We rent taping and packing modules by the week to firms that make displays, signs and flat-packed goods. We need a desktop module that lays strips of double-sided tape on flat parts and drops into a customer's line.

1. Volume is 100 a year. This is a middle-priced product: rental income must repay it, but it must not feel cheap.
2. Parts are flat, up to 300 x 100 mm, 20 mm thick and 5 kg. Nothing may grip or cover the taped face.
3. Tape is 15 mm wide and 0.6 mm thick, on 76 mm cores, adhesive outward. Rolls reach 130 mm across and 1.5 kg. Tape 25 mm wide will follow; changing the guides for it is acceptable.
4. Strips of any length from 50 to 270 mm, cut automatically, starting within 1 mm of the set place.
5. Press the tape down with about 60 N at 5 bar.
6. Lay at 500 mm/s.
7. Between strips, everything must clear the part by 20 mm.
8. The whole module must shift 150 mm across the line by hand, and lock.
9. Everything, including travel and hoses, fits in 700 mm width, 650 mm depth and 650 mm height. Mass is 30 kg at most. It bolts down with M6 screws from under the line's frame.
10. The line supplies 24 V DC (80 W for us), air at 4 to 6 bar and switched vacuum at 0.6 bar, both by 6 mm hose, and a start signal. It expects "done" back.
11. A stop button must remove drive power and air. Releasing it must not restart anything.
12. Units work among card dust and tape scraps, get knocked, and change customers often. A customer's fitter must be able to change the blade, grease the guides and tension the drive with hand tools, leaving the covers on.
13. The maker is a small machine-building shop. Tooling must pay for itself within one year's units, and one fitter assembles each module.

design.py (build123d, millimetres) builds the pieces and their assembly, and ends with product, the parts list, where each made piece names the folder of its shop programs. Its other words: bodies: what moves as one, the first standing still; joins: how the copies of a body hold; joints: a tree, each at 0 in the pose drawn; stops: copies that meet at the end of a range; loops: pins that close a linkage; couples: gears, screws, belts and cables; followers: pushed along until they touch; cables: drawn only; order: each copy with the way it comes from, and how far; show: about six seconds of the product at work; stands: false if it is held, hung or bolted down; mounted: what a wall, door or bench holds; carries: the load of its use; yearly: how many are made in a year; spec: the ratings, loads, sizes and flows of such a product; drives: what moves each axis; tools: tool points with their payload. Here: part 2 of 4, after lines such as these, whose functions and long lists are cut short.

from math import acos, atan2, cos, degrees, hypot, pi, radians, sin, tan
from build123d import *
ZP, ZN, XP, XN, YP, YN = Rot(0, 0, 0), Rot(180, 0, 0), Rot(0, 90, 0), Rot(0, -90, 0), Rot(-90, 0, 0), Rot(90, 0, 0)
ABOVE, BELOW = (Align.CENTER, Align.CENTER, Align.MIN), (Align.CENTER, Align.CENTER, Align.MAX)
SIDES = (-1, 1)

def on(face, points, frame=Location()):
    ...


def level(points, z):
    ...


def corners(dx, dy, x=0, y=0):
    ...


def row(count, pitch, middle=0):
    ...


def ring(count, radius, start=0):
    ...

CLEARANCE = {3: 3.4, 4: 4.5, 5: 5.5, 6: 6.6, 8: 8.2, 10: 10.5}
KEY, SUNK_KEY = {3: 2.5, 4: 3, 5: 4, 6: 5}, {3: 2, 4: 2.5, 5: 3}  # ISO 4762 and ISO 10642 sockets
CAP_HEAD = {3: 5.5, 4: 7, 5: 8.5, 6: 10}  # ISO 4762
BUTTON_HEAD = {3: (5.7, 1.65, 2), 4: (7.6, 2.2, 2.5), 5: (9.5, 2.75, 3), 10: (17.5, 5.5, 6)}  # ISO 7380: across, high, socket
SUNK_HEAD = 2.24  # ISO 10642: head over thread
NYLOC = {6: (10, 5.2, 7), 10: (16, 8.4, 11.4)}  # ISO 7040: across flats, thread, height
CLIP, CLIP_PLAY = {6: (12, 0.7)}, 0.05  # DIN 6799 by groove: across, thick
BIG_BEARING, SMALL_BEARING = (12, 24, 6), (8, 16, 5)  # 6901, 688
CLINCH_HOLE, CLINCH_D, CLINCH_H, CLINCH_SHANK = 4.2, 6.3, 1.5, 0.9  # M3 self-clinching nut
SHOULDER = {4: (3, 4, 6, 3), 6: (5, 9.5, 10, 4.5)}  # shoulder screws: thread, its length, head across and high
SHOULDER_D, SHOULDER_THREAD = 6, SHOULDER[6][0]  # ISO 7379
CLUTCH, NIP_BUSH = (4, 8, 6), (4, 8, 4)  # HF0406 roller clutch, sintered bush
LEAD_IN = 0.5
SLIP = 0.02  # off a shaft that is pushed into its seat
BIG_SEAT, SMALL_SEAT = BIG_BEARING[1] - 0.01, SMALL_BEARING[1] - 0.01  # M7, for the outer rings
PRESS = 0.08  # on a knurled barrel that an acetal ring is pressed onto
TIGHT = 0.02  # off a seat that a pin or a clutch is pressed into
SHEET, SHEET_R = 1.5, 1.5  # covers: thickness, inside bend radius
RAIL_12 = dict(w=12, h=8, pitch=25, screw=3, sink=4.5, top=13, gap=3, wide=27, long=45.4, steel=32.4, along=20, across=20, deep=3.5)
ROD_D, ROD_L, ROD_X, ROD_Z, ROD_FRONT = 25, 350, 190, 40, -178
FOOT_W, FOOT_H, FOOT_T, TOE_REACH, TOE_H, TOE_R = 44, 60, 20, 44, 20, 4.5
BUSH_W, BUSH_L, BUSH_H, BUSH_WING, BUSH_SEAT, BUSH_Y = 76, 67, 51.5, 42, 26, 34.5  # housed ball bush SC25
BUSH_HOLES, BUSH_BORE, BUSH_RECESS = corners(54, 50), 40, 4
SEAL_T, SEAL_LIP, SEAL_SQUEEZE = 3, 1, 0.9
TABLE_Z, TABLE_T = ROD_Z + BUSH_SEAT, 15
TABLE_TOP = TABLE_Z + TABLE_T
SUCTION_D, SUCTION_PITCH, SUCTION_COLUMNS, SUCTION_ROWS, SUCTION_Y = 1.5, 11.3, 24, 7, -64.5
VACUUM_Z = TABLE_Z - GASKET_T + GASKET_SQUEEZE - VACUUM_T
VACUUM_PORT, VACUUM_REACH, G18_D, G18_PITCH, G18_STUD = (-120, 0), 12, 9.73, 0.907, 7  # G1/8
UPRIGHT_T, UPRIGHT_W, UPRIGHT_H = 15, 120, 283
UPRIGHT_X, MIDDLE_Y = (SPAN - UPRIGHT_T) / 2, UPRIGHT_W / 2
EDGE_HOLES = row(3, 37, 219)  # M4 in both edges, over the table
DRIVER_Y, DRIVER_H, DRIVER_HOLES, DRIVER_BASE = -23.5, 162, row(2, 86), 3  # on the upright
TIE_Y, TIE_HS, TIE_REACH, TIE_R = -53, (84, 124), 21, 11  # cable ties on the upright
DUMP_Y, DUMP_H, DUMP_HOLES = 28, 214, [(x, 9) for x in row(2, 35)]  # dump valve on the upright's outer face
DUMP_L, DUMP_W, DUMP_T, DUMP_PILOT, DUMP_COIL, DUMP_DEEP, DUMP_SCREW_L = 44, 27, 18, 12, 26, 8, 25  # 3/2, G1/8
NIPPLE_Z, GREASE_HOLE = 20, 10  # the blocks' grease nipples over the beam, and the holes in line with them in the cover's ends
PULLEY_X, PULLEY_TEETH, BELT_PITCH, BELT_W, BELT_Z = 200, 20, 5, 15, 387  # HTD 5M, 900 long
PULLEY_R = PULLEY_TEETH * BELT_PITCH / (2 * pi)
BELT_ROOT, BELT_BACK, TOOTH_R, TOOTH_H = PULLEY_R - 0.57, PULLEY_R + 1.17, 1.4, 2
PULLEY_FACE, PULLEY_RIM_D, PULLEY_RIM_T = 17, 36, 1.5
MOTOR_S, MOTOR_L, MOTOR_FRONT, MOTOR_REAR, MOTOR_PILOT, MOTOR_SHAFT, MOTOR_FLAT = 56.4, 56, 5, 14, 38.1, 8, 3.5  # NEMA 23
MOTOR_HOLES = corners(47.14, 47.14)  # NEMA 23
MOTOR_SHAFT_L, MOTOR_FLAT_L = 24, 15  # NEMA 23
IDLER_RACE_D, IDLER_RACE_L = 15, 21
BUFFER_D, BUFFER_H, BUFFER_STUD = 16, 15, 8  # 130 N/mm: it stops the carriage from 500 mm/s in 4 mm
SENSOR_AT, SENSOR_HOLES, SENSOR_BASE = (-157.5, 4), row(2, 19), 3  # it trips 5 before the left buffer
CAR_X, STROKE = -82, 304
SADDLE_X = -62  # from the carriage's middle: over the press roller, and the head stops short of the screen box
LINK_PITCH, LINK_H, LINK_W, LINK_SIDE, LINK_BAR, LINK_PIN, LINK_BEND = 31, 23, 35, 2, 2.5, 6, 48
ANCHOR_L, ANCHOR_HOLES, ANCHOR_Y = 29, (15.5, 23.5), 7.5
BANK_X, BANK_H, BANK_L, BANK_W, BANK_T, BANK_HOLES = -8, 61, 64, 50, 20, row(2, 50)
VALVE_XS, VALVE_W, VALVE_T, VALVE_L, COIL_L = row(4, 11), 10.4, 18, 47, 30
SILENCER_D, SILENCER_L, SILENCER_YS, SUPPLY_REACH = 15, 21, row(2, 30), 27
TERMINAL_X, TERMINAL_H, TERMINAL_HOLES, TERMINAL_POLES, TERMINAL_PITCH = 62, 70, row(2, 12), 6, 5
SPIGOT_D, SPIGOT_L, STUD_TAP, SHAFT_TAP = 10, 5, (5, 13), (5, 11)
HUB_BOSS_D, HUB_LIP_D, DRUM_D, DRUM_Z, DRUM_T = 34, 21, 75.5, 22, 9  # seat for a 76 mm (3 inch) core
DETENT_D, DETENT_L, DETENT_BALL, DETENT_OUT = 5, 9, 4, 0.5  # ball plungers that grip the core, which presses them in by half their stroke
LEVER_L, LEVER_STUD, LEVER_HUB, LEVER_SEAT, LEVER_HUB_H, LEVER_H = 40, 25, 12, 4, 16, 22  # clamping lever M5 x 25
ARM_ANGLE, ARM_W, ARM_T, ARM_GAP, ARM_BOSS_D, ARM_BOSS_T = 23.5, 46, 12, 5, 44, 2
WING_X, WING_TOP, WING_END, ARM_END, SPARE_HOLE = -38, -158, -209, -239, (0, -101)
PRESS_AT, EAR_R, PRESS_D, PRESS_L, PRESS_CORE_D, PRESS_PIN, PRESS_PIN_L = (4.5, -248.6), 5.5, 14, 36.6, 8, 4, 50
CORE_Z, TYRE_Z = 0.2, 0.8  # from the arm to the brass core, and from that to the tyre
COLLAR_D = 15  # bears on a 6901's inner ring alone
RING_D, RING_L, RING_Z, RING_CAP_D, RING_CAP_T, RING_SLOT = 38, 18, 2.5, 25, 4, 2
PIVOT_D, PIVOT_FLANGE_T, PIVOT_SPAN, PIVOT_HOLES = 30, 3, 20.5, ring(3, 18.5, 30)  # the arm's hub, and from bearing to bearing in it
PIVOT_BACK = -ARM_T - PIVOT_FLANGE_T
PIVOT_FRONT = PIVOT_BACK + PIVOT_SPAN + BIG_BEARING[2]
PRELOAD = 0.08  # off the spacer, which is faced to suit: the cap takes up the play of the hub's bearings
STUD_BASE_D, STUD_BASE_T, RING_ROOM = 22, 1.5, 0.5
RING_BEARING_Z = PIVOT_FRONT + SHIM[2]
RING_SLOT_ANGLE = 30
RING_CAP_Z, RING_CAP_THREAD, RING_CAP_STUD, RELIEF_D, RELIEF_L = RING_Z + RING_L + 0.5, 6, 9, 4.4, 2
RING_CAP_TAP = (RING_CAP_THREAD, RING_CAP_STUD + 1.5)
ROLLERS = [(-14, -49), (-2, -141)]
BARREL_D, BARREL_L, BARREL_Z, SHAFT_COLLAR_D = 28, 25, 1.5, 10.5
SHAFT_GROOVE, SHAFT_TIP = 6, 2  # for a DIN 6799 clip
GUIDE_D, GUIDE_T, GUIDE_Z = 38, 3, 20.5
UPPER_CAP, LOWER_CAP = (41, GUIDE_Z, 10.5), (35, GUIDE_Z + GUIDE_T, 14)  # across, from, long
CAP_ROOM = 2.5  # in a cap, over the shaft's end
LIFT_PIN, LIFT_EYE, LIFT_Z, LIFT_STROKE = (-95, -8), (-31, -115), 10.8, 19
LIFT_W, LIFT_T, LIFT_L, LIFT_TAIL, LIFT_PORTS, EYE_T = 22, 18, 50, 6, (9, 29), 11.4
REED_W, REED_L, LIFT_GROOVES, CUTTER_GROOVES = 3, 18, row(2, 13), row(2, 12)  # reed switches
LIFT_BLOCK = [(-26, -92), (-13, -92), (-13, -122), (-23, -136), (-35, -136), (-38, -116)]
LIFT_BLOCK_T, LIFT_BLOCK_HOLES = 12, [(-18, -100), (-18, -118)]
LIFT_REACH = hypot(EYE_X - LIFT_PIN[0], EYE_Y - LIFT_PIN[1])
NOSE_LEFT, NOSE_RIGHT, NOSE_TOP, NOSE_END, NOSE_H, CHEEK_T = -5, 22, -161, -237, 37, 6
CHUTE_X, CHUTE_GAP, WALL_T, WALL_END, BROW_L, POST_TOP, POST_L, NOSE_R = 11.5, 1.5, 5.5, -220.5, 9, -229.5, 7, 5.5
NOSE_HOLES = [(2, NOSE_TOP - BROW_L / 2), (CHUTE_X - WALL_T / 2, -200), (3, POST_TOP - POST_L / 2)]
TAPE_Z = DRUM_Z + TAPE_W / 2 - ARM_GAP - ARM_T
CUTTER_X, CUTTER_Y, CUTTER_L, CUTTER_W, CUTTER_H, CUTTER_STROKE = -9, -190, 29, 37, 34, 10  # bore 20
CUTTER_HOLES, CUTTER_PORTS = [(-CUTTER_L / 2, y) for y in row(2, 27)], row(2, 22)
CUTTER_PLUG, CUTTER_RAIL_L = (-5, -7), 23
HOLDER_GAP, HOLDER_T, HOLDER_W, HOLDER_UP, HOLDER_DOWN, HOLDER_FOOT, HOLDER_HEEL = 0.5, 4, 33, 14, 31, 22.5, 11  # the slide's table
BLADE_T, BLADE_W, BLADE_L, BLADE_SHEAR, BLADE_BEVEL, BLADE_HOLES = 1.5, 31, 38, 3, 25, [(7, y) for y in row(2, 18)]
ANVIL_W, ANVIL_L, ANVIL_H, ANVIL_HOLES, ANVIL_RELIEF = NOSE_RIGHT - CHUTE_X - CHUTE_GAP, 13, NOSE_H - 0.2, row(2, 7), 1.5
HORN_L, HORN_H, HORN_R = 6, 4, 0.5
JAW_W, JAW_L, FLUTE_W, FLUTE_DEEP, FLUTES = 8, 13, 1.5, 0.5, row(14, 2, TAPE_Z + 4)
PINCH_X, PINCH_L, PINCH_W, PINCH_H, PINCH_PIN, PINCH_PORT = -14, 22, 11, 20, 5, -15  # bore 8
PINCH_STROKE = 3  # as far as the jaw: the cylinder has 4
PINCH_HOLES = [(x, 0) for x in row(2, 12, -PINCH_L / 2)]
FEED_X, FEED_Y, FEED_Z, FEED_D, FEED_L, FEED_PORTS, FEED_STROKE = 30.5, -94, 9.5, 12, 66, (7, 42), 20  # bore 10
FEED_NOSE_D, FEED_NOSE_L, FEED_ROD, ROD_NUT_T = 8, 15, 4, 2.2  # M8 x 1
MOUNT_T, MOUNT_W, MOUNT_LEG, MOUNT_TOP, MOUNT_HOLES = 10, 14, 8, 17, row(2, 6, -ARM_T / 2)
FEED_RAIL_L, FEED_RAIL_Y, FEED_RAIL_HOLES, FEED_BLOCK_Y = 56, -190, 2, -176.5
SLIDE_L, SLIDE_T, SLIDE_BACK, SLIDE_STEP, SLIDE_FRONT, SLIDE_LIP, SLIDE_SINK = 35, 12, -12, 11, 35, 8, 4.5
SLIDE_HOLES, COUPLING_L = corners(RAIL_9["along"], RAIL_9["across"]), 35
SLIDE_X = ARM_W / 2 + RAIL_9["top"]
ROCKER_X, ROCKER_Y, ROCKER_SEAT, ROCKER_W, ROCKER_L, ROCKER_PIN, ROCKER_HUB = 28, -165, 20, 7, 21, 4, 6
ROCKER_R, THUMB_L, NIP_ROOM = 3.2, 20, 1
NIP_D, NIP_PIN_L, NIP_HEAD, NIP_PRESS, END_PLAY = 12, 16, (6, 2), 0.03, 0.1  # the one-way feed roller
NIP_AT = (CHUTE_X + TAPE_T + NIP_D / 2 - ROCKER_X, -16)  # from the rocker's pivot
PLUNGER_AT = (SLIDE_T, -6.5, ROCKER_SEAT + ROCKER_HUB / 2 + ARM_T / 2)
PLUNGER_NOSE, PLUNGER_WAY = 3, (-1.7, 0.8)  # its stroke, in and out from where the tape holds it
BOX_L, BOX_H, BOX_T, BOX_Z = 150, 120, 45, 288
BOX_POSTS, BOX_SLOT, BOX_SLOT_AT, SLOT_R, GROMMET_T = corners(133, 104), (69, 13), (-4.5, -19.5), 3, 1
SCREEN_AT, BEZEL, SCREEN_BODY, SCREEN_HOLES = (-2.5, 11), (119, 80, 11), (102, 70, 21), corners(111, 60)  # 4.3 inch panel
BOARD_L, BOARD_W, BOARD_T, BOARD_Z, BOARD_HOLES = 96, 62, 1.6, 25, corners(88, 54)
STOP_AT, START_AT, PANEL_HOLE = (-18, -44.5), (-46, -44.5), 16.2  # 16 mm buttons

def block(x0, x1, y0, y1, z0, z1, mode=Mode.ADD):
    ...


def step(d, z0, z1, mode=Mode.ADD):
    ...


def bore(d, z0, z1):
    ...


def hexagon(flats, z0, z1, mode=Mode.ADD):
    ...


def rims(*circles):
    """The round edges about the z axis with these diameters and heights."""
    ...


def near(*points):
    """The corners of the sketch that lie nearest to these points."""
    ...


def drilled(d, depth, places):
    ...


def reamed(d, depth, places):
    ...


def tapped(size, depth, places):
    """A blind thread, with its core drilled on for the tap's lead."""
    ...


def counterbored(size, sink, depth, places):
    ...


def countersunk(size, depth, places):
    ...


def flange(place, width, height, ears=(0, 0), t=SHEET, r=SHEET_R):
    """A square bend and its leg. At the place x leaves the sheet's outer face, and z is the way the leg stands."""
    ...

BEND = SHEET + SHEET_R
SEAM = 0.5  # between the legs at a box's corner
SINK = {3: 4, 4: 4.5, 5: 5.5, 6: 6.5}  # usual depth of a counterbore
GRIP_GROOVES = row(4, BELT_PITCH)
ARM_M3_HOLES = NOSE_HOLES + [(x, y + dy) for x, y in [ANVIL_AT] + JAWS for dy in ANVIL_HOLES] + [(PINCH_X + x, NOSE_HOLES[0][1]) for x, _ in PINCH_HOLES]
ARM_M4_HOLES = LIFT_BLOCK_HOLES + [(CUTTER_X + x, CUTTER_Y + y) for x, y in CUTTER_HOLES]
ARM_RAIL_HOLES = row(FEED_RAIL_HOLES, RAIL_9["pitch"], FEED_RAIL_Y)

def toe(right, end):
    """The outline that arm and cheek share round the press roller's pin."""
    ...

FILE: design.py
def make_arm():
    with BuildPart() as arm:
        with BuildSketch():
            Polygon((-ARM_W / 2, 0), (-ARM_W / 2, WING_TOP), (WING_X, WING_TOP), (WING_X, WING_END), (NOSE_LEFT, WING_END),
                    *toe(ARM_W / 2, ARM_END), (ARM_W / 2, 0), align=None)
            Circle(ARM_W / 2)
            with Locations(PRESS_AT):
                Circle(EAR_R)
            fillet(near((-ARM_W / 2, WING_TOP), (NOSE_LEFT, WING_END), (PRESS_AT[0] + EAR_R, ARM_END)), NOSE_R)
        extrude(amount=-ARM_T)
        step(ARM_BOSS_D, 0, ARM_BOSS_T)
        reamed(PIVOT_D, ARM_T + ARM_BOSS_T, on(ZN, [(0, 0, -ARM_T)]))
        tapped(3, 8, on(ZN, level(PIVOT_HOLES, -ARM_T)))
        tapped(3, 6, on(ZP, level([SPARE_HOLE], 0)))
        reamed(SMALL_BEARING[0], SPIGOT_L + 0.5, on(ZP, level(ROLLERS, 0)))
        countersunk(5, ARM_T, on(ZN, level(ROLLERS, -ARM_T)))
        reamed(PRESS_PIN - TIGHT, ARM_T, on(ZP, level([PRESS_AT], 0)))
        counterbored(3, SINK[3], ARM_T, on(ZN, level(ARM_M3_HOLES, -ARM_T)))
        counterbored(4, SINK[4], ARM_T, on(ZN, level(ARM_M4_HOLES, -ARM_T)))
        tapped(3, 7, on(XP, [(ARM_W / 2, y, -ARM_T / 2) for y in ARM_RAIL_HOLES] + [(ARM_W / 2, FEED_Y - MOUNT_T / 2, z) for z in MOUNT_HOLES]))
    return arm.part


def make_pivot_hub():
    """It reaches through the arm into the ring roller. Its two bearings stand back to back on the lip between them."""
    seat = PIVOT_D - SLIP
    with BuildPart() as hub:
        step(ARM_W, PIVOT_BACK, -ARM_T)
        step(seat, -ARM_T, PIVOT_FRONT)
        bore(HUB_LIP_D, PIVOT_BACK, PIVOT_FRONT)
        bore(BIG_SEAT, PIVOT_BACK, PIVOT_BACK + BIG_BEARING[2])
        bore(BIG_SEAT, PIVOT_FRONT - BIG_BEARING[2], PIVOT_FRONT)
        chamfer(rims((ARM_W, PIVOT_BACK), (seat, PIVOT_FRONT), (BIG_SEAT, PIVOT_BACK), (BIG_SEAT, PIVOT_FRONT)), LEAD_IN)
        countersunk(3, PIVOT_FLANGE_T, on(ZN, level(PIVOT_HOLES, PIVOT_BACK)))
    return hub.part


STUD_END = ARM_GAP + ARM_T + RING_BEARING_Z + BIG_BEARING[2] - 0.5


def make_pivot_stud():
    journal, spigot = BIG_BEARING[0] - SLIP, SPIGOT_D - SLIP
    with BuildPart() as stud:
        step(spigot, -SPIGOT_L, 0)
        step(STUD_BASE_D, 0, STUD_BASE_T)
        step(COLLAR_D, 0, ARM_GAP - PIVOT_FLANGE_T)
        step(journal, 0, STUD_END)
        chamfer(rims((spigot, -SPIGOT_L), (journal, STUD_END)), LEAD_IN)
        tapped(*STUD_TAP, on(ZN, [(0, 0, -SPIGOT_L)]))
        tapped(*RING_CAP_TAP, on(ZP, [(0, 0, STUD_END)]))
    return stud.part


def make_pivot_spacer():
    return make_tube(BIG_BEARING[0] + 0.1, COLLAR_D, PIVOT_SPAN - BIG_BEARING[2] - PRELOAD)


def make_ring_roller():
    """Hollow from behind, for the arm's hub."""
    hollow, floor = PIVOT_D + 2 * RING_ROOM, PIVOT_FRONT + RING_ROOM - RING_Z
    with BuildPart() as roller:
        step(RING_D, 0, RING_L)
        bore(HUB_LIP_D, 0, RING_L)
        bore(BIG_SEAT, 0, RING_BEARING_Z + BIG_BEARING[2] - RING_Z)
        bore(hollow, 0, floor)
        chamfer(rims((RING_D, 0), (RING_D, RING_L), (hollow, 0), (BIG_SEAT, floor)), LEAD_IN)
    return roller.part


RING_CAP_SEAT = RING_BEARING_Z + BIG_BEARING[2]


def make_pivot_cap():
    """It clamps the three inner rings on the stud; z = 0 is the face that does so."""
    neck = RING_CAP_Z - RING_CAP_SEAT
    with BuildPart() as cap:
        step(RELIEF_D, -RELIEF_L, 0)
        step(RING_CAP_THREAD, -RING_CAP_STUD, -RELIEF_L)
        step(COLLAR_D, 0, neck)
        step(RING_CAP_D, neck, neck + RING_CAP_T)
        chamfer(rims((RING_CAP_THREAD, -RING_CAP_STUD), (RING_CAP_D, neck + RING_CAP_T)), LEAD_IN)
        with Locations(Pos(0, 0, neck + RING_CAP_T) * Rot(0, 0, RING_SLOT_ANGLE)):
            Box(2 * RING_CAP_D, RING_SLOT, RING_SLOT, align=BELOW, mode=Mode.SUBTRACT)
    return cap.part


BARREL_END = BARREL_Z + BARREL_L


def make_roller_shaft():
    journal = SMALL_BEARING[0] - SLIP
    with BuildPart() as shaft:
        step(journal, -SPIGOT_L, BARREL_END)
        step(SHAFT_COLLAR_D, 0, BARREL_Z)
        step(SHAFT_GROOVE, BARREL_END, BARREL_END + SHAFT_TIP)
        step(journal, BARREL_END + CLIP[SHAFT_GROOVE][1] + CLIP_PLAY, BARREL_END + SHAFT_TIP)
        chamfer(rims((journal, -SPIGOT_L), (journal, BARREL_END + SHAFT_TIP)), LEAD_IN)
        tapped(*SHAFT_TAP, on(ZN, [(0, 0, -SPIGOT_L)]))
    return shaft.part


def make_roller_spacer():
    with BuildPart() as spacer:
        step(SHAFT_COLLAR_D, 0, BARREL_L - 2 * SMALL_BEARING[2])
        bore(SMALL_BEARING[0] + 0.1, 0, BARREL_L)
    return spacer.part


def make_roller_barrel():
    """Knurled all along: that holds the acetal rings and keeps the adhesive from sticking."""
    with BuildPart() as barrel:
        step(BARREL_D + PRESS, 0, BARREL_L)
        bore(SMALL_SEAT, 0, BARREL_L)
        chamfer(barrel.edges().filter_by(GeomType.CIRCLE), LEAD_IN)
    return barrel.part


def make_roller_flange():
    with BuildPart() as guide:
        step(GUIDE_D, 0, GUIDE_T)
        chamfer(guide.edges().filter_by(GeomType.CIRCLE), LEAD_IN)
        bore(BARREL_D, 0, GUIDE_T)
    return guide.part


def roller_cap(d, start, length):
    with BuildPart() as cap:
        step(d, 0, length)
        bore(BARREL_D, 0, BARREL_END - start)
        bore(BARREL_D - 4, 0, BARREL_END - start + CAP_ROOM)
        chamfer(rims((d, length)), 1)
        chamfer(rims((BARREL_D, 0), (d, 0)), LEAD_IN)
    return cap.part


def make_upper_cap():
    return roller_cap(*UPPER_CAP)


def make_lower_cap():
    return roller_cap(*LOWER_CAP)


def make_lift_block():
    with BuildPart() as lug:
        with BuildSketch():
            Polygon(*LIFT_BLOCK[::-1], align=None)
            fillet(vertices(), 1)
        extrude(amount=LIFT_BLOCK_T)
        drilled(SHOULDER_THREAD, LIFT_BLOCK_T, on(ZN, level([LIFT_EYE], 0)))
        tapped(4, 8, on(ZN, level(LIFT_BLOCK_HOLES, 0)))
    return lug.part


# ---------------------------------------------------------------- Nose, cutter and feed
def make_nose():
    """Brow, wall and post form the chute's left side; the cheek closes it and carries the press roller's pin."""
    wall = CHUTE_X - WALL_T
    with BuildPart() as nose:
        with BuildSketch(Plane.XY.offset(NOSE_H)):
            Polygon((NOSE_LEFT, NOSE_TOP), *toe(NOSE_RIGHT, NOSE_END), (NOSE_RIGHT, NOSE_TOP), align=None)
            with Locations(PRESS_AT):
                Circle(EAR_R)
            fillet(near((PRESS_AT[0] + EAR_R, NOSE_END)), NOSE_R)
        extrude(amount=CHEEK_T)
        with BuildSketch():
            Polygon((NOSE_LEFT, NOSE_TOP), (NOSE_LEFT, NOSE_TOP - BROW_L), (wall, NOSE_TOP - BROW_L), (wall, WALL_END),
                    (CHUTE_X, WALL_END), (CHUTE_X, NOSE_TOP), align=None)
            fillet(near((wall, NOSE_TOP - BROW_L)), NOSE_R)
            with Locations((NOSE_LEFT, POST_TOP)):
                Rectangle(CHUTE_X - NOSE_LEFT, POST_L, align=(Align.MIN, Align.MAX))
            chamfer(near((CHUTE_X, NOSE_TOP), (CHUTE_X, POST_TOP)), 2)  # leads the tape in
        extrude(amount=NOSE_H)
        block(wall, CHUTE_X, WALL_END, WALL_END + ANVIL_L, 0, HORN_H + 0.2, Mode.SUBTRACT)  # over the anvil's horn
        tapped(3, 7, on(ZN, level(NOSE_HOLES, 0)))
        reamed(PRESS_PIN + SLIP, CHEEK_T, on(ZP, level([PRESS_AT], NOSE_H + CHEEK_T)))
        drilled(PINCH_PIN + 0.3, CHUTE_X - NOSE_LEFT, on(XN, [(NOSE_LEFT, NOSE_HOLES[0][1], TAPE_Z)]))
    return nose.part


def make_anvil():
    """It stands above the blade and backs the tape's new end, which stays straight. Its face falls away from the edge, as a funnel
    that the adhesive doesn't touch. The blade never leaves its horn, so edge can't strike edge."""
    x, y = ANVIL_W / 2, ANVIL_L / 2
    with BuildPart() as anvil:
        with BuildSketch():
            Polygon((-x, -y), (x, -y), (x, y), (ANVIL_RELIEF - x, y), align=None)
        extrude(amount=ANVIL_H)
        block(-x - HORN_L, x, -y, y, 0, HORN_H)
        fillet(anvil.edges().filter_by_position(Axis.Z, HORN_H, HORN_H).sort_by(Axis.X)[-1], HORN_R)
        tapped(3, 7, on(ZN, [(0, y, 0) for y in ANVIL_HOLES]))
    return anvil.part


def make_chute_jaw():
    """The adhesive touches only its narrow, PTFE-coated ribs. One backs the tape clamp; the other leads the new end on from the blade."""
    with BuildPart() as jaw:
        with BuildSketch():
            Rectangle(JAW_W, JAW_L)
            chamfer(near((-JAW_W / 2, JAW_L / 2)), 2)  # leads the tape in
        extrude(amount=ANVIL_H)
        with Locations([(-JAW_W / 2, 0, z) for z in FLUTES]):
            Box(2 * FLUTE_DEEP, JAW_L, FLUTE_W, mode=Mode.SUBTRACT)
        tapped(3, 7, on(ZN, [(0, y, 0) for y in ANVIL_HOLES]))
    return jaw.part


BLADE_EDGE = [(BLADE_L, -BLADE_W / 2), (BLADE_L - BLADE_SHEAR, BLADE_W / 2)]


def make_blade():
    """Its flat side, z = 0, slides on the anvil; the slanted edge shears the tape from the horn's side, and the bevel turns the strip's tail away."""
    with BuildPart() as blade:
        with BuildSketch():
            Polygon((0, -BLADE_W / 2), *BLADE_EDGE, (0, BLADE_W / 2), align=None)
            with Locations(BLADE_HOLES):
                Circle(CLEARANCE[3] / 2, mode=Mode.SUBTRACT)
        extrude(amount=BLADE_T)
        bevel = Pos(*BLADE_EDGE[1]) * Rot(0, 0, degrees(atan2(BLADE_SHEAR, BLADE_W))) * Rot(0, BLADE_BEVEL, 0)
        split(bisect_by=Plane(bevel), keep=Keep.BOTTOM)
    return blade.part


def make_press_core():
    with BuildPart() as core:
        step(PRESS_CORE_D, 0, PRESS_L)
        bore(PRESS_PIN + 0.05, 0, PRESS_L)
        chamfer(rims((PRESS_CORE_D, 0), (PRESS_CORE_D, PRESS_L), (PRESS_PIN + 0.05, PRESS_L)), 0.3)
    return core.part


def make_press_tyre():
    with BuildPart() as tyre:
        step(PRESS_D, 0, PRESS_L - 2 * TYRE_Z)
        fillet(tyre.edges().filter_by(GeomType.CIRCLE), 1)
        bore(PRESS_CORE_D, 0, PRESS_L)
    return tyre.part


def make_feed_mount():
    """From the arm's right edge; y = 0 is the face that the cylinder stands on."""
    with BuildPart() as mount:
        block(0, MOUNT_LEG, -MOUNT_T, 0, -ARM_T, MOUNT_TOP)
        block(0, MOUNT_W, -MOUNT_T, 0, 1, MOUNT_TOP)
        reamed(CLEARANCE[FEED_NOSE_D], MOUNT_T, on(YP, [(FEED_X - ARM_W / 2, 0, FEED_Z)]))
        drilled(CLEARANCE[3], MOUNT_LEG, on(XN, [(0, -MOUNT_T / 2, z) for z in MOUNT_HOLES]))
    return mount.part


def make_feed_slide():
    """From the middle of the rail block's face."""
    with BuildPart() as slide:
        block(0, SLIDE_T, -SLIDE_L / 2, SLIDE_L / 2, SLIDE_BACK, SLIDE_FRONT)
        block(-SLIDE_LIP, 0, -SLIDE_L / 2, SLIDE_L / 2, SLIDE_STEP, ROCKER_SEAT + ARM_T / 2)
        block(-SLIDE_LIP, NIP_ROOM - SLIDE_LIP, -SLIDE_L / 2, ROCKER_Y + NIP_AT[1] + NIP_D / 2 - FEED_BLOCK_Y, SLIDE_STEP, SLIDE_FRONT, Mode.SUBTRACT)
        counterbored(3, SLIDE_SINK, SLIDE_T, on(XP, [(SLIDE_T, y, z) for y, z in SLIDE_HOLES]))
        drilled(6, SLIDE_T, on(XP, [PLUNGER_AT]))
        tapped(3, 5, [Pos(ROCKER_X - SLIDE_X, ROCKER_Y - FEED_BLOCK_Y, ROCKER_SEAT + ARM_T / 2)])
        tapped(FEED_ROD, 9, on(YP, [(FEED_X - SLIDE_X, SLIDE_L / 2, FEED_Z + ARM_T / 2)]))
    return slide.part


def make_feed_rocker():
    """From its pivot. The tape's pull turns it toward the chute's wall, so the roller grips the harder the more it has to pull.
    A thumb on its tab opens the nip for threading."""
    half, (x, y), eye = ROCKER_W / 2, NIP_AT, 4.5
    with BuildPart() as rocker:
        with BuildSketch():
            Polygon((-half, THUMB_L), (-half, y + eye), (x - eye, y + eye), (x - eye, -ROCKER_L), (half, -ROCKER_L), (half, THUMB_L), align=None)
            fillet(vertices(), ROCKER_R)
        extrude(amount=ROCKER_HUB - 2 * END_PLAY)
        reamed(ROCKER_PIN + SLIP, ROCKER_HUB, [ZN])
        reamed(CLUTCH[0] - NIP_PRESS, ROCKER_HUB, on(ZN, level([NIP_AT], 0)))
    return rocker.part


NIP_L = NIP_PIN_L - 4 * END_PLAY


def make_feed_roller_pin(grinding=0):
    """The clutch's raceway: hardened, and ground to 4 h5. z = 0 is the rocker's back, which it is pressed into."""
    with BuildPart() as pin:
        step(CLUTCH[0] + grinding, 2 * END_PLAY - ROCKER_HUB, NIP_PIN_L)
        step(NIP_HEAD[0], NIP_PIN_L, NIP_PIN_L + NIP_HEAD[1])
        chamfer(rims((CLUTCH[0] + grinding, 2 * END_PLAY - ROCKER_HUB)), LEAD_IN + grinding / 2)
        chamfer(rims((NIP_HEAD[0], NIP_PIN_L + NIP_HEAD[1])), LEAD_IN)
    return pin.part


def make_feed_roller():
    """Knurled and PTFE-coated: its points bite the tape and let go of the adhesive. It runs on a bush at each end, with the clutch between them."""
    with BuildPart() as roller:
        step(NIP_D, 0, NIP_L)
        bore(CLUTCH[1] - TIGHT, 0, NIP_L)
        chamfer(roller.edges().filter_by(GeomType.CIRCLE), 0.3)
    return roller.part


# ---------------------------------------------------------------- Screen box
BOX_WALL_HOLES = [(BOX_L / 2, TABLE_TOP + z - BOX_Z, UPRIGHT_T / 2) for z in EDGE_HOLES]
BOX_SCREEN_HOLES = [(SCREEN_AT[0] + x, SCREEN_AT[1] + y) for x, y in SCREEN_HOLES]


def make_screen_box():
    """Left face, top, bottom and back. Top and bottom reach the upright and prop the box against a push on its face."""
    front, back, half = SHEET + SEAM - BOX_L / 2, BOX_L / 2 - BEND, BOX_H / 2 - BEND
    high = BOX_T - SHEET - SEAM
    with BuildPart() as box:
        with BuildSketch():
            with Locations((front, 0)):
                Rectangle(back - front, 2 * half, align=(Align.MIN, Align.CENTER))
            with Locations(SCREEN_AT):
                Rectangle(SCREEN_BODY[0] + 1, SCREEN_BODY[1] + 1, mode=Mode.SUBTRACT)
            with Locations(BOX_POSTS + BOX_SCREEN_HOLES):
                Circle(CLEARANCE[3] / 2, mode=Mode.SUBTRACT)
            with Locations(STOP_AT, START_AT):
                Circle(PANEL_HOLE / 2, mode=Mode.SUBTRACT)
        extrude(amount=SHEET)
        flange(Pos(back, 0), 2 * half, high, (SHEET_R - SEAM,) * 2)
        flange(Pos((front + back) / 2, half) * Rot(0, 0, 90), back - front, high, (BEND, 0))
        flange(Pos((front + back) / 2, -half) * Rot(0, 0, -90), back - front, high, (0, BEND))
        for face, y in ((YP, BOX_H / 2), (YN, -BOX_H / 2)):  # room for the lid's bend
            with Locations(Pos(front, y, high) * face * Rot(0, 0, 45)):
                Box(SHEET, SHEET, SHEET, align=BELOW, mode=Mode.SUBTRACT)
        drilled(CLEARANCE[4], SHEET, on(XP, BOX_WALL_HOLES))
    return box.part


def make_box_lid():
    """Right face and front; the right face's outside lies on z = 0."""
    with BuildPart() as lid:
        with BuildSketch():
            with Locations((BEND / 2, 0)):
                Rectangle(BOX_L - BEND, BOX_H)
            with Locations(BOX_SLOT_AT):
                RectangleRounded(*BOX_SLOT, SLOT_R, mode=Mode.SUBTRACT)
            with Locations(BOX_POSTS):
                Circle(CLEARANCE[3] / 2, mode=Mode.SUBTRACT)
        extrude(amount=-SHEET)
        flange(Pos(BEND - BOX_L / 2, 0) * Rot(0, 180, 0), BOX_H, BOX_T)
    return lid.part


def make_valve_board():
    with BuildPart() as board:
        with BuildSketch():
            Rectangle(BOARD_L, BOARD_W)
            with Locations(BOARD_HOLES):
                Circle(3.2 / 2, mode=Mode.SUBTRACT)
        extrude(amount=BOARD_T)
    return board.part


# ---------------------------------------------------------------- Bought parts
def make_screw(standard, d, length):
    with BuildPart() as screw:
        step(d, -length, 0)
        chamfer(rims((d, -length)), d / 10)
        if standard == "ISO4762":
            step(CAP_HEAD[d], 0, d)
            chamfer(rims((CAP_HEAD[d], d)), d / 10)
            hexagon(KEY[d], d * 0.4, d, Mode.SUBTRACT)
        elif standard == "ISO7380":
            across, high, key = BUTTON_HEAD[d]
            step(across, 0, high)
            fillet(rims((across, high)), high * 0.8)
            hexagon(key, high * 0.3, high, Mode.SUBTRACT)
        elif standard == "ISO10642":
            Cone(d / 2, SUNK_HEAD * d / 2, (SUNK_HEAD - 1) * d / 2, align=BELOW)
            hexagon(SUNK_KEY[d], -d * 0.45, 0, Mode.SUBTRACT)
        elif standard == "ISO4026":
            hexagon(d / 2, -d / 2, 0, Mode.SUBTRACT)
    return screw.part


def make_shoulder_screw(d, length):
    thread, reach, across, high = SHOULDER[d]
    with BuildPart() as screw:
        step(thread, -reach, 0)
        step(d - SLIP, 0, length)
        step(across, length, length + high)
        chamfer(rims((thread, -reach), (across, length + high)), thread / 10)
        hexagon(d / 2, length + high / 2, length + high, Mode.SUBTRACT)
    return screw.part


def make_nut(d, flats, high):
    with BuildPart() as nut:
        hexagon(flats, 0, high)
        bore(d, 0, high)
    return nut.part


def make_nyloc(d):
    flats, thread, high = NYLOC[d]
    with BuildPart() as nut:
        hexagon(flats, 0, thread)
        step(flats * 0.95, thread, high)
        bore(d, 0, high)
    return nut.part


def make_tube(inside, outside, high):
    with BuildPart() as tube:
        step(outside, 0, high)
        bore(inside, 0, high)
    return tube.part


def make_pin(d, length):
    with BuildPart() as pin:
        step(d, 0, length)
        chamfer(pin.edges().filter_by(GeomType.CIRCLE), min(d / 10, 1))
    return pin.part


def make_threaded_rod(d, length):
    with BuildPart() as rod:
        step(d, -length, 0)
        chamfer(rims((d, -length)), d / 10)
    return rod.part


def make_clip(groove):
    across, thick = CLIP[groove]
    with BuildPart() as clip:
        step(across, 0, thick)
        bore(groove, 0, thick)
        block(0, across, -groove * 0.42, groove * 0.42, 0, thick, Mode.SUBTRACT)
    return clip.part


def make_clinch_nut():
    with BuildPart() as nut:
        step(CLINCH_D, 0, CLINCH_H)
        step(CLINCH_HOLE, -CLINCH_SHANK, 0)
        bore(3, -CLINCH_SHANK, CLINCH_H)
    return nut.part


def make_inner_ring(d, outside, wide):
    return make_tube(d, d + 0.32 * (outside - d), wide)


def make_outer_ring(d, outside, wide):
    with BuildPart() as outer:
        step(outside, 0, wide)
        bore(outside - 0.25 * (outside - d), 0, wide)
        step(outside, 0.3, wide - 0.3)  # seals
        bore(d + 0.32 * (outside - d) + 0.1, 0, wide)
    return outer.part


BUSH_MOUTHS = on(YN, [(0, -BUSH_L / 2, BUSH_SEAT)]) + on(YP, [(0, BUSH_L / 2, BUSH_SEAT)])


def make_ball_bush():
    with BuildPart() as housing:
        with BuildSketch(Plane.XZ):
            Polygon((0, 0), (BUSH_W / 2, 0), (BUSH_W / 2, BUSH_WING), (18, BUSH_WING), (14, BUSH_H), (0, BUSH_H), align=None)
            mirror(about=Plane.YZ)
            with Locations((0, BUSH_SEAT)):
                Circle(ROD_D / 2 + SLIP, mode=Mode.SUBTRACT)
        extrude(amount=BUSH_L / 2, both=True)
        drilled(BUSH_BORE, BUSH_RECESS, BUSH_MOUTHS)
        drilled(7, BUSH_H, on(ZN, level(BUSH_HOLES, 0)))
    return housing.part


def make_bush_seal():
    with BuildPart() as seal:
        step(BUSH_BORE, 0, SEAL_T)
        bore(ROD_D + 2 * SEAL_LIP, 0, SEAL_T - SEAL_LIP)
        bore(ROD_D - SEAL_SQUEEZE, 0, SEAL_T)
    return seal.part


def rail_section(size, play):
    w, h = size["w"] / 2 + play, size["h"]
    waist = w - size["h"] / 8
    with BuildSketch(Plane.YZ) as section:
        Polygon((0, -play), (w, -play), (w, h * 0.45), (waist, h * 0.58), (waist, h * 0.68), (w, h * 0.8), (w, h + play), (0, h + play), align=None)
        mirror(about=Plane.YZ)
    return section.sketch


def make_rail(size, length, holes):
    with BuildPart() as rail:
        extrude(rail_section(size, 0), amount=length / 2, both=True)
        counterbored(size["screw"], size["sink"], size["h"], on(ZP, [(x, 0, size["h"]) for x in row(holes, size["pitch"])]))
    return rail.part


def make_rail_block(size, nipple=False):
    with BuildPart() as runner:
        block(-size["steel"] / 2, size["steel"] / 2, -size["wide"] / 2, size["wide"] / 2, size["gap"], size["top"])
        block(-size["long"] / 2, size["long"] / 2, 0.4 - size["wide"] / 2, size["wide"] / 2 - 0.4, size["gap"], size["top"] - 0.6)  # wipers
        extrude(rail_section(size, 0.1), amount=size["long"] / 2, both=True, mode=Mode.SUBTRACT)
        drilled(size["screw"], size["deep"], on(ZP, level(corners(size["along"], size["across"]), size["top"])))
        if nipple:
            with Locations(Pos(-size["long"] / 2, 0, NIPPLE_Z) * XN):
                Cylinder(3, 2, align=ABOVE)
                Cylinder(2, 5.5, align=ABOVE)
    return runner.part


def motor_body(z0, z1):
    block(-MOTOR_S / 2, MOTOR_S / 2, -MOTOR_S / 2, MOTOR_S / 2, z0, z1)
    with Locations([(x * 1.1, y * 1.1, z0) for x, y in MOTOR_HOLES]):
        Box(14.4, 14.4, z1 - z0, align=ABOVE, mode=Mode.SUBTRACT)


def make_motor_caps():
    with BuildPart() as caps:
        Box(MOTOR_S, MOTOR_S, MOTOR_FRONT, align=BELOW)
        chamfer(caps.edges().filter_by(Axis.Z), 3)
        step(MOTOR_PILOT, 0, 1.6)
        bore(MOTOR_SHAFT + 0.2, 1 - MOTOR_FRONT, 1.6)
        drilled(5.1, MOTOR_FRONT, on(ZP, level(MOTOR_HOLES, 0)))
    return caps.part


def make_motor_stator():
    with BuildPart() as stator:
        motor_body(MOTOR_REAR - MOTOR_L, -MOTOR_FRONT)
    return stator.part


def make_motor_rear():
    with BuildPart() as rear:
        motor_body(-MOTOR_L, MOTOR_REAR - MOTOR_L)
    return rear.part


def make_motor_shaft():
    with BuildPart() as shaft:
        step(MOTOR_SHAFT, 1.2 - MOTOR_FRONT, MOTOR_SHAFT_L)
        chamfer(rims((MOTOR_SHAFT, MOTOR_SHAFT_L)), LEAD_IN)
        block(MOTOR_FLAT, MOTOR_SHAFT, -MOTOR_SHAFT, MOTOR_SHAFT, MOTOR_SHAFT_L - MOTOR_FLAT_L, MOTOR_SHAFT_L, Mode.SUBTRACT)
    return shaft.part


PULLEY_HALF = PULLEY_FACE / 2 + PULLEY_RIM_T
TOOTH_PHASE = (CAR_X + SADDLE_X + GRIP_GROOVES[0] + PULLEY_X) % BELT_PITCH  # from a pulley's middle to the belt's next tooth

def toothed_wheel():
    with BuildSketch() as teeth:
        Circle(BELT_ROOT)
        with PolarLocations(BELT_ROOT - TOOTH_H + TOOTH_R, PULLEY_TEETH, 270 + degrees(TOOTH_PHASE / PULLEY_R)):
            Circle(TOOTH_R + 0.15, mode=Mode.SUBTRACT)
    extrude(teeth.sketch, amount=PULLEY_FACE / 2, both=True)
    for s in SIDES:
        step(PULLEY_RIM_D, s * PULLEY_FACE / 2, s * PULLEY_HALF)


PULLEY_SETS = [Pos(BELT_ROOT, 0) * XP, Pos(0, BELT_ROOT) * YP]  # one set screw on the shaft's flat, one square to it


def make_pulley():
    with BuildPart() as pulley:
        toothed_wheel()
        bore(MOTOR_SHAFT + SLIP, -PULLEY_HALF, PULLEY_HALF)
        drilled(4, BELT_ROOT, PULLEY_SETS)
    return pulley.part


def make_idler():
    with BuildPart() as idler:
        toothed_wheel()
        bore(IDLER_RACE_D + 0.1, -PULLEY_HALF, PULLEY_HALF)
    return idler.part


def make_belt():
    inset = BELT_ROOT - TOOTH_H + TOOTH_R
    straight = [(TOOTH_PHASE - PULLEY_X + k * BELT_PITCH, -inset) for k in range(2 * PULLEY_X // BELT_PITCH)]
    bowed = [(PULLEY_X + x, y) for x, y in ring(PULLEY_TEETH, inset, 270 + degrees(TOOTH_PHASE / PULLEY_R))[:PULLEY_TEETH // 2]]
    with BuildPart() as belt:
        with BuildSketch():
            SlotCenterToCenter(2 * PULLEY_X, 2 * BELT_BACK)
            SlotCenterToCenter(2 * PULLEY_X, 2 * BELT_ROOT, mode=Mode.SUBTRACT)
            with Locations([(s * x, s * y) for s in SIDES for x, y in straight + bowed]):
                Circle(TOOTH_R)
        extrude(amount=BELT_W / 2, both=True)
    return belt.part


def make_buffer():
    with BuildPart() as buffer:
        step(BUFFER_D, 0, BUFFER_H)
        fillet(rims((BUFFER_D, BUFFER_H)), 1.5)
        step(5, -BUFFER_STUD, 0)
    return buffer.part


def make_home_sensor():
    with BuildPart() as sensor:
        Box(26, 13, SENSOR_BASE, align=ABOVE)
        with GridLocations(1, 9, 1, 2):
            Box(6.5, 4, 12, align=ABOVE)
        drilled(3.2, SENSOR_BASE, on(ZN, [(x, 0, 0) for x in SENSOR_HOLES]))
    return sensor.part


def make_driver():
    """Its base lies on z = 0, its length along x."""
    with BuildPart() as driver:
        Box(96, 33, DRIVER_BASE, align=ABOVE)
        Box(76, 33, 56, align=ABOVE)
        with Locations([(x, 16.5, 8) for x in row(9, 8)]):  # cooling ribs
            Box(4, 6, 42, align=ABOVE, mode=Mode.SUBTRACT)
        with Locations([(x, 0, 56) for x in (-18, 18)]):  # plug-in terminals: supply and motor, then step, direction and enable
            Box(31, 12, 8, align=ABOVE)
        drilled(CLEARANCE[4], DRIVER_BASE, on(ZN, [(x, 0, 0) for x in DRIVER_HOLES]))
    return driver.part


def chain_side(outer, x, toward, length):
    """A pair of side plates with a round end at x: the outer ones have the eye, the inner ones the pin."""
    face = LINK_W / 2 if outer else LINK_W / 2 - LINK_SIDE - 0.2
    for s in SIDES:
        with BuildSketch(Plane.XZ.offset(s * face)) as side:
            with Locations((x, 0)):
                Circle(LINK_H / 2)
                Rectangle(length, LINK_H, align=(Align.MIN if toward > 0 else Align.MAX, Align.CENTER))
                if outer:
                    Circle(LINK_PIN / 2 + 0.1, mode=Mode.SUBTRACT)
        extrude(side.sketch, amount=-s * LINK_SIDE)
        if not outer:
            with Locations(Pos(x, s * face, 0) * YN):
                Cylinder(LINK_PIN / 2, 2 * LINK_SIDE)


LINK_INSIDE = LINK_W / 2 - 2 * LINK_SIDE - 0.2
LINK_LAP = LINK_PITCH - LINK_H / 2 - 0.5


def make_chain_link():
    with BuildPart() as link:
        chain_side(True, 0, 1, LINK_LAP)
        chain_side(False, LINK_PITCH, -1, LINK_LAP)
        for s in SIDES:
            block(LINK_PITCH - LINK_LAP, LINK_LAP, s * LINK_INSIDE, s * (LINK_W / 2 - 0.2), -LINK_H / 2, LINK_H / 2)
            block(LINK_PITCH - LINK_LAP, LINK_LAP, -LINK_INSIDE, LINK_INSIDE, s * (LINK_H / 2 - LINK_BAR), s * LINK_H / 2)
            block(7, LINK_PITCH - 7, 0.3 - LINK_INSIDE, LINK_INSIDE - 0.3, s * (LINK_H / 2 - LINK_BAR), s * LINK_H / 2)
    return link.part


def chain_anchor(s):
    with BuildPart() as anchor:
        chain_side(s > 0, 0, s, ANCHOR_L)
        half = LINK_W / 2 - LINK_SIDE - 0.2 * (s < 0)
        block(s * (LINK_PITCH - LINK_LAP), s * ANCHOR_L, -half, half, s * (LINK_H / 2 - LINK_BAR), s * LINK_H / 2)
        drilled(CLEARANCE[3], LINK_H, on(ZP, [(s * x, ANCHOR_Y, LINK_H / 2) for x in ANCHOR_HOLES]))
    return anchor.part


def make_fixed_anchor():
    return chain_anchor(-1)


def make_moving_anchor():
    return chain_anchor(1)


def make_manifold():
    with BuildPart() as manifold:
        Box(BANK_L, BANK_W, BANK_T, align=ABOVE)
        drilled(4, 9, on(ZN, [(x, 0, 0) for x in BANK_HOLES]))
    return manifold.part


def make_valve():
    with BuildPart() as valve:
        block(-VALVE_W / 2, VALVE_W / 2, BANK_W / 2 - VALVE_L, BANK_W / 2, 0, VALVE_T)
        chamfer(valve.edges().filter_by(Axis.Y), 0.6)
        drilled(4, 1, on(ZP, [(0, 18, VALVE_T)]))  # hand override
        drilled(2.6, 0.8, on(ZP, [(-2.8, 11.5, VALVE_T), (2.8, -17.5, VALVE_T)]))  # its fixing screws
        block(-VALVE_W / 2, VALVE_W / 2, 14, 14.4, VALVE_T - 0.4, VALVE_T, Mode.SUBTRACT)  # seam of the pilot head
    return valve.part


def make_valve_coil():
    with BuildPart() as coil:
        block(-VALVE_W / 2, VALVE_W / 2, 0, COIL_L - 8, 0, VALVE_T)
        chamfer(coil.edges().filter_by(Axis.Y), 0.6)
        block(-3.5, 3.5, COIL_L - 8, COIL_L, 6, VALVE_T - 2)  # keyed plug
    return coil.part


def make_silencer(stud=0):
    with BuildPart() as silencer:
        hexagon(SILENCER_D - 2, 0, 4)
        step(SILENCER_D, 4, SILENCER_L)
        fillet(rims((SILENCER_D, SILENCER_L)), 1.5)
        with Locations((0, 0, SILENCER_L / 2 + 2)):
            with PolarLocations(SILENCER_D / 2, 8):
                Box(2, 1.6, SILENCER_L - 10, mode=Mode.SUBTRACT)
        if stud:
            step(G18_D, -stud, 0)
    return silencer.part


FITTING_L = 13


def make_fitting(stud=0):
    """Straight push-in fitting for a 4 mm tube."""
    with BuildPart() as fitting:
        hexagon(8, 0, 5)
        step(8, 5, FITTING_L - 2)
        step(6, FITTING_L - 2, FITTING_L - 1)
        step(8, FITTING_L - 1, FITTING_L)
        bore(4.1, 4, FITTING_L)
        if stud:
            step(5, -stud, 0)
    return fitting.part


HOSE_FITTING_L = 16


def make_hose_fitting():
    """Straight push-in fitting G1/8 for a 6 mm tube."""
    with BuildPart() as fitting:
        step(G18_D, -G18_STUD, 0)
        hexagon(12, 0, 6)
        step(11.5, 6, HOSE_FITTING_L)
        bore(4, -G18_STUD, HOSE_FITTING_L)
        bore(6.1, 4, HOSE_FITTING_L)
    return fitting.part


DUMP_PORTS = on(YN, [(x, -DUMP_W / 2, DUMP_T / 2) for x in row(2, 16)]) + on(YP, [(0, DUMP_W / 2, DUMP_T / 2)])  # supply, exhaust, outlet
DUMP_GLAND = Pos(DUMP_L / 2 + DUMP_PILOT + DUMP_COIL + 8, DUMP_W / 2 + 14, DUMP_T / 2) * XP


def make_dump_valve():
    with BuildPart() as valve:
        Box(DUMP_L, DUMP_W, DUMP_T, align=ABOVE)
        fillet(valve.edges().filter_by(Axis.X), 1)
        block(-DUMP_L / 2 - 5, DUMP_L / 2 + DUMP_PILOT, 0.5 - DUMP_W / 2, DUMP_W / 2 - 0.5, 0.3, DUMP_T - 0.3)  # end cover and pilot head
        drilled(3.3, DUMP_T, on(ZN, level(DUMP_HOLES, 0)))
        drilled(G18_D, DUMP_DEEP, DUMP_PORTS)
    return valve.part


def make_dump_coil():
    root, top = DUMP_L / 2 + DUMP_PILOT, DUMP_W / 2 - 1
    with BuildPart() as coil:
        block(root, root + DUMP_COIL, top - DUMP_COIL, top, 0.2, DUMP_T - 0.2)
        block(root + 1, root + DUMP_COIL, top, top + DUMP_COIL, 1, DUMP_T - 1)  # keyed plug
        chamfer(coil.edges().filter_by(Axis.Y), 0.6)
        with Locations(Pos(root + DUMP_COIL, top - DUMP_COIL / 2, DUMP_T / 2) * XP):  # the coil's nut
            Cylinder(6, 4, align=ABOVE)
        with Locations(DUMP_GLAND):
            Cylinder(6.5, 8, align=BELOW)
        drilled(4.2, 6, [DUMP_GLAND])
    return coil.part


def make_port_plug():
    with BuildPart() as plug:
        hexagon(7, 0, 3)
    return plug.part


ELBOW_L = 16


def make_elbow(reach, stud=0):
    """Push-in elbow for a 6 mm tube, which leaves along x."""
    with BuildPart() as elbow:
        hexagon(12, 0, 5)
        step(11, 5, reach)
        with Locations((0, 0, reach)):
            Sphere(5.5)
        with Locations(Pos(0, 0, reach) * XP):
            Cylinder(5.4, ELBOW_L, align=ABOVE)
        drilled(6.1, 10, on(XP, [(ELBOW_L, 0, reach)]))
        if stud:
            step(G18_D, -stud, 0)
        bore(4, -stud, reach + 2.5)
        drilled(4, ELBOW_L, on(XP, [(ELBOW_L, 0, reach)]))
    return elbow.part


def make_terminal_block():
    """Six double-deck terminals, one behind the other."""
    half = [(7, -32), (9, -18), (21, -15), (21, -4), (12.5, 0), (12.5, 23)]
    with BuildPart() as terminals:
        for k in range(TERMINAL_POLES):
            with BuildSketch(Plane.XY.offset(k * TERMINAL_PITCH)):
                Polygon(*half, *[(-x, y) for x, y in half[::-1]], align=None)
            extrude(amount=TERMINAL_PITCH - 0.4)
        block(-6, 6, -28, 20, 0, TERMINAL_POLES * TERMINAL_PITCH - 1)
        for x in row(2, 11):  # ribs of the end cover
            block(x - 0.75, x + 0.75, -4, 21, TERMINAL_POLES * TERMINAL_PITCH - 1, TERMINAL_POLES * TERMINAL_PITCH + 0.8)
        drilled(3, 7, on(ZN, [(x, 0, 0) for x in TERMINAL_HOLES]))
        drilled(3, 5, on(YP, [(x, 23, (k + 0.46) * TERMINAL_PITCH) for x in (-8, 8) for k in range(TERMINAL_POLES)]))
    return terminals.part


def make_lever_stud():
    with BuildPart() as stud:
        step(5, -LEVER_STUD, 0)
        step(10, 0, LEVER_SEAT)
        chamfer(rims((5, -LEVER_STUD), (10, 0)), LEAD_IN)
    return stud.part


def make_lever_handle():
    with BuildPart() as handle:
        for x, z, wide, high in ((0, 11, 8, 7), (12, 13, 7, 6), (26, 17, 8, 6), (LEVER_L, LEVER_H - 3, 8.5, 5.5)):
            with BuildSketch(Plane((x, 0, z), x_dir=(0, 1, 0), z_dir=(1, 0, 0))):
                Ellipse(wide / 2, high / 2)
        loft()
        fillet(handle.edges().group_by(Axis.X)[-1], 1.4)
        with Locations((0, 0, LEVER_SEAT)):
            Cone(LEVER_HUB / 2, LEVER_HUB / 2 - 1, LEVER_HUB_H - LEVER_SEAT, align=ABOVE)
        bore(6.5, LEVER_HUB_H - 2, LEVER_HUB_H)
    return handle.part


PORT_DEEP = 4.5


def make_lift_cylinder():
    """It hangs on its pin at the origin, and its rod leaves along x."""
    with BuildPart() as barrel:
        block(-LIFT_TAIL, LIFT_L - LIFT_TAIL, -LIFT_W / 2, LIFT_W / 2, -LIFT_T / 2, LIFT_T / 2)
        chamfer(barrel.edges().filter_by(Axis.X), 1)
        for y in LIFT_GROOVES:
            block(LIFT_TAIL, LIFT_L, y - REED_W / 2, y + REED_W / 2, LIFT_T / 2 - REED_W / 2, LIFT_T / 2, Mode.SUBTRACT)
        bore(SHOULDER_D + 0.03, -LIFT_T / 2, LIFT_T / 2)
        drilled(6.1, LIFT_L - 2 * LIFT_TAIL, on(XP, [(LIFT_L - LIFT_TAIL, 0, 0)]))
        drilled(5, PORT_DEEP, on(YN, [(x, -LIFT_W / 2, 0) for x in LIFT_PORTS]))
    return barrel.part


def make_reed_switch(length):
    """Its lead leaves at the origin."""
    with BuildPart() as switch:
        block(0, length, -REED_W / 2, REED_W / 2, -REED_W / 2, REED_W / 2)
        drilled(2, 0.6, on(ZP, [(length - 3, 0, REED_W / 2)]))  # its clamping screw
    return switch.part


def make_lift_rod():
    """With its eye at the origin."""
    with BuildPart() as rod:
        step(13, -EYE_T / 2, EYE_T / 2)
        with Locations(XN):
            Cylinder(3, LIFT_REACH - LIFT_TAIL - LIFT_STROKE - 1, align=ABOVE)
            Cylinder(4.5, 18, align=ABOVE)
        with BuildSketch(Plane.YZ.offset(-18)):
            RegularPolygon(4, 6, major_radius=False)
        extrude(amount=-3)
        bore(SHOULDER_D + 0.03, -EYE_T / 2, EYE_T / 2)
    return rod.part


CONTROL_Z, CONTROL_REACH = 8, 14


def make_flow_needle():
    with BuildPart() as needle:
        step(5, -4, 0)
        hexagon(8, 0, 3)
        step(6, 3, 13)
        hexagon(7, 13, 16)
        step(3, 16, 20)
        step(6.5, 20, 24)
        chamfer(rims((6.5, 24)), LEAD_IN)
    return needle.part


def make_flow_banjo():
    with BuildPart() as banjo:
        step(9.5, 3, 13)
        with Locations(Pos(0, 0, CONTROL_Z) * XP):
            Cylinder(4.25, CONTROL_REACH, align=ABOVE)
        bore(6, 3, 13)
        drilled(4.1, 8, on(XP, [(CONTROL_REACH, 0, CONTROL_Z)]))
    return banjo.part


CUTTER_GUIDE = Pos(0, HOLDER_HEEL - HOLDER_DOWN) * YP


def make_cutter_cylinder():
    with BuildPart() as barrel:
        block(-CUTTER_L, 0, -CUTTER_W / 2, CUTTER_W / 2, -CUTTER_H / 2, CUTTER_H / 2)
        chamfer(barrel.edges().filter_by(Axis.X), 1)
        for y in CUTTER_GROOVES:
            block(-CUTTER_L, 0, y - REED_W / 2, y + REED_W / 2, CUTTER_H / 2 - REED_W, CUTTER_H / 2, Mode.SUBTRACT)
        drilled(8.1, CUTTER_L - 4, [XP])
        extrude(CUTTER_GUIDE * rail_section(RAIL_12, 0.05), amount=CUTTER_RAIL_L + 0.5, dir=(-1, 0, 0), mode=Mode.SUBTRACT)
        drilled(4.5, 0.8, on(ZP, level([CUTTER_PLUG], CUTTER_H / 2)))
        drilled(4, 8, on(ZN, level(CUTTER_HOLES, -CUTTER_H / 2)) + on(ZP, level(CUTTER_HOLES, CUTTER_H / 2)))
        drilled(5, PORT_DEEP, on(XN, [(-CUTTER_L, y, 0) for y in CUTTER_PORTS]))
    return barrel.part


def make_cutter_rod():
    with BuildPart() as rod:
        step(8, 4 - CUTTER_L, HOLDER_GAP)
    return rod.part


CUTTER_TABLE_HOLES = on(YN, [(HOLDER_GAP + HOLDER_T - HOLDER_FOOT + x, -HOLDER_DOWN, z) for x, z in BLADE_HOLES])


def make_cutter_table():
    """Its rail runs on balls in the slide's body, so the rod takes no moment."""
    front = HOLDER_GAP + HOLDER_T
    with BuildPart() as table:
        block(HOLDER_GAP, front, -HOLDER_DOWN, HOLDER_UP, -HOLDER_W / 2, HOLDER_W / 2)
        block(front - HOLDER_FOOT, front, -HOLDER_DOWN, HOLDER_HEEL - HOLDER_DOWN, -HOLDER_W / 2, HOLDER_W / 2)
        extrude(Pos(HOLDER_GAP, 0) * CUTTER_GUIDE * rail_section(RAIL_12, 0), amount=CUTTER_RAIL_L + HOLDER_GAP, dir=(-1, 0, 0))
        drilled(3, 7.5, CUTTER_TABLE_HOLES)
    return table.part


def make_pinch_cylinder():
    with BuildPart() as barrel:
        block(-PINCH_L, 0, -PINCH_W / 2, PINCH_W / 2, -TAPE_Z, PINCH_H - TAPE_Z)
        chamfer(barrel.edges().filter_by(Axis.X), 0.6)
        drilled(PINCH_PIN + 0.1, 10, [XP])
        drilled(3, 7, on(ZN, level(PINCH_HOLES, -TAPE_Z)))
        drilled(5, PORT_DEEP, on(YP, [(PINCH_PORT, PINCH_W / 2, 0)]))
    return barrel.part


def make_pinch_rod():
    with BuildPart() as rod:
        step(PINCH_PIN, -10, CHUTE_X + CHUTE_GAP - PINCH_X - PINCH_STROKE)
        chamfer(rod.edges().group_by(Axis.Z)[-1], LEAD_IN)
    return rod.part


def make_feed_cylinder():
    """It stands on z = 0, its nose and rod below."""
    with BuildPart() as barrel:
        step(FEED_D - 1, 0, FEED_L)
        for z in FEED_PORTS:
            step(FEED_D, z - 7, z + 7)
        for z in (FEED_PORTS[0] + 9.5, FEED_PORTS[1] - 9.5):  # the tube is rolled onto its heads
            with Locations((0, 0, z)):
                Torus((FEED_D - 1) / 2 + 0.3, 0.7, mode=Mode.SUBTRACT)
        step(FEED_NOSE_D, -FEED_NOSE_L, 0)
        chamfer(rims((FEED_D - 1, FEED_L), (FEED_NOSE_D, -FEED_NOSE_L)), LEAD_IN)
        with Locations([(FEED_D / 2, 0, z) for z in FEED_PORTS]):  # port bosses
            Box(4, 8, 9)
        bore(FEED_ROD + 0.1, -FEED_NOSE_L, FEED_PORTS[1] - 6)
        drilled(5, PORT_DEEP, on(XP, [(FEED_D / 2 + 2, 0, z) for z in FEED_PORTS]))
    return barrel.part


COUPLING_TOP = FEED_BLOCK_Y + SLIDE_L / 2 + COUPLING_L - FEED_Y


def make_feed_rod():
    with BuildPart() as rod:
        step(FEED_ROD, COUPLING_TOP - 7, FEED_PORTS[1] - 6)
    return rod.part


def make_coupling():
    with BuildPart() as coupling:
        hexagon(7, -COUPLING_L, 0)
        step(FEED_ROD, -COUPLING_L - 7, -COUPLING_L)
        bore(FEED_ROD, -9, 0)
    return coupling.part


def make_feed_plunger():
    with BuildPart() as plunger:
        step(10.5, 0, 3.5)
        step(6, -SLIDE_T, 0)
        chamfer(rims((10.5, 3.5)), LEAD_IN)
        hexagon(4, 1, 3.5, Mode.SUBTRACT)
        bore(PLUNGER_NOSE + 0.1, -SLIDE_T, -SLIDE_T / 2 - PLUNGER_WAY[0])
    return plunger.part


def make_plunger_nose():
    tip = ROCKER_X + ROCKER_W / 2 - SLIDE_X - SLIDE_T
    with BuildPart() as nose:
        step(PLUNGER_NOSE, tip, -SLIDE_T / 2)
        fillet(rims((PLUNGER_NOSE, tip)), 1.4)
    return nose.part


def make_ball_plunger():
    """z = 0 is the top of its ball."""
    with BuildPart() as plunger:
        step(DETENT_D, -DETENT_OUT - DETENT_L, -DETENT_OUT)
        chamfer(rims((DETENT_D, -DETENT_OUT - DETENT_L)), LEAD_IN)
        with Locations((0, 0, -DETENT_BALL / 2)):
            Sphere(DETENT_BALL / 2)
    return plunger.part


def make_screen():
    with BuildPart() as screen:
        Box(*BEZEL, align=BELOW)
        fillet(screen.edges().filter_by(Axis.Z), 3)
        block(-48, 48, -27.5, 27.5, -BEZEL[2], 0.8 - BEZEL[2], Mode.SUBTRACT)
        Box(*SCREEN_BODY, align=ABOVE)
        with Locations(BOARD_HOLES):
            Cylinder(3, BOARD_Z, align=ABOVE)
        drilled(3, 7.5, on(ZP, level(BOARD_HOLES, BOARD_Z)))
        drilled(3, 7.5, on(ZP, level(SCREEN_HOLES, 0)))
    return screen.part


def make_panel_part(d, head_d, head_h, length, stem=0):
    """A button or socket: its head lies on the panel, its threaded barrel goes through."""
    with BuildPart() as part:
        step(d, -length, 0)
        step(d + 3, 0, 2.5)
        step(d - 4, 2.5, 2.5 + stem + 0.5)
        step(head_d, 2.5 + stem, head_h)
        fillet(rims((head_d, head_h)), min(3, (head_h - 2.5 - stem) / 3))
    return part.part


def make_grommet():
    """A U-shaped edging round the lid's slot."""
    with BuildPart() as grommet:
        for grow, z0, z1, mode in ((GROMMET_T, 0, GROMMET_T, Mode.ADD), (0, -SHEET, 0, Mode.ADD), (GROMMET_T, -SHEET - GROMMET_T, -SHEET, Mode.ADD),
                                   (-GROMMET_T, -SHEET - GROMMET_T, GROMMET_T, Mode.SUBTRACT)):
            with BuildSketch(Plane.XY.offset(z0)):
                RectangleRounded(BOX_SLOT[0] + 2 * grow, BOX_SLOT[1] + 2 * grow, SLOT_R + grow)
            extrude(amount=z1 - z0, mode=mode)
    return grommet.part


def make_tie_mount():
    with BuildPart() as mount:
        hexagon(8, 0, TIE_REACH + 3)
        step(4, -7, 0)
        drilled(3.5, 10, on(YP, [(0, 5, TIE_REACH)]))
    return mount.part


def make_box_post():
    with BuildPart() as post:
        hexagon(5.5, 0, BOX_T - 2 * SHEET)
        drilled(3, 8, [ZN, Pos(0, 0, BOX_T - 2 * SHEET)])
    return post.part


# ---------------------------------------------------------------- Places
TABLE = Pos(0, 0, TABLE_Z)
VACUUM = Pos(0, SUCTION_Y, VACUUM_Z)
FOOT_YS = (ROD_FRONT + FOOT_T / 2, ROD_FRONT + ROD_L - FOOT_T / 2)
FEET = [Pos(s * ROD_X, y, 0) * Rot(0, 0, 90 - 90 * s) * YN for y in FOOT_YS for s in SIDES]
UPRIGHTS = [Pos(s * UPRIGHT_X, MIDDLE_Y, TABLE_TOP) * Rot(0, 0, 90 + 90 * s) for s in SIDES]
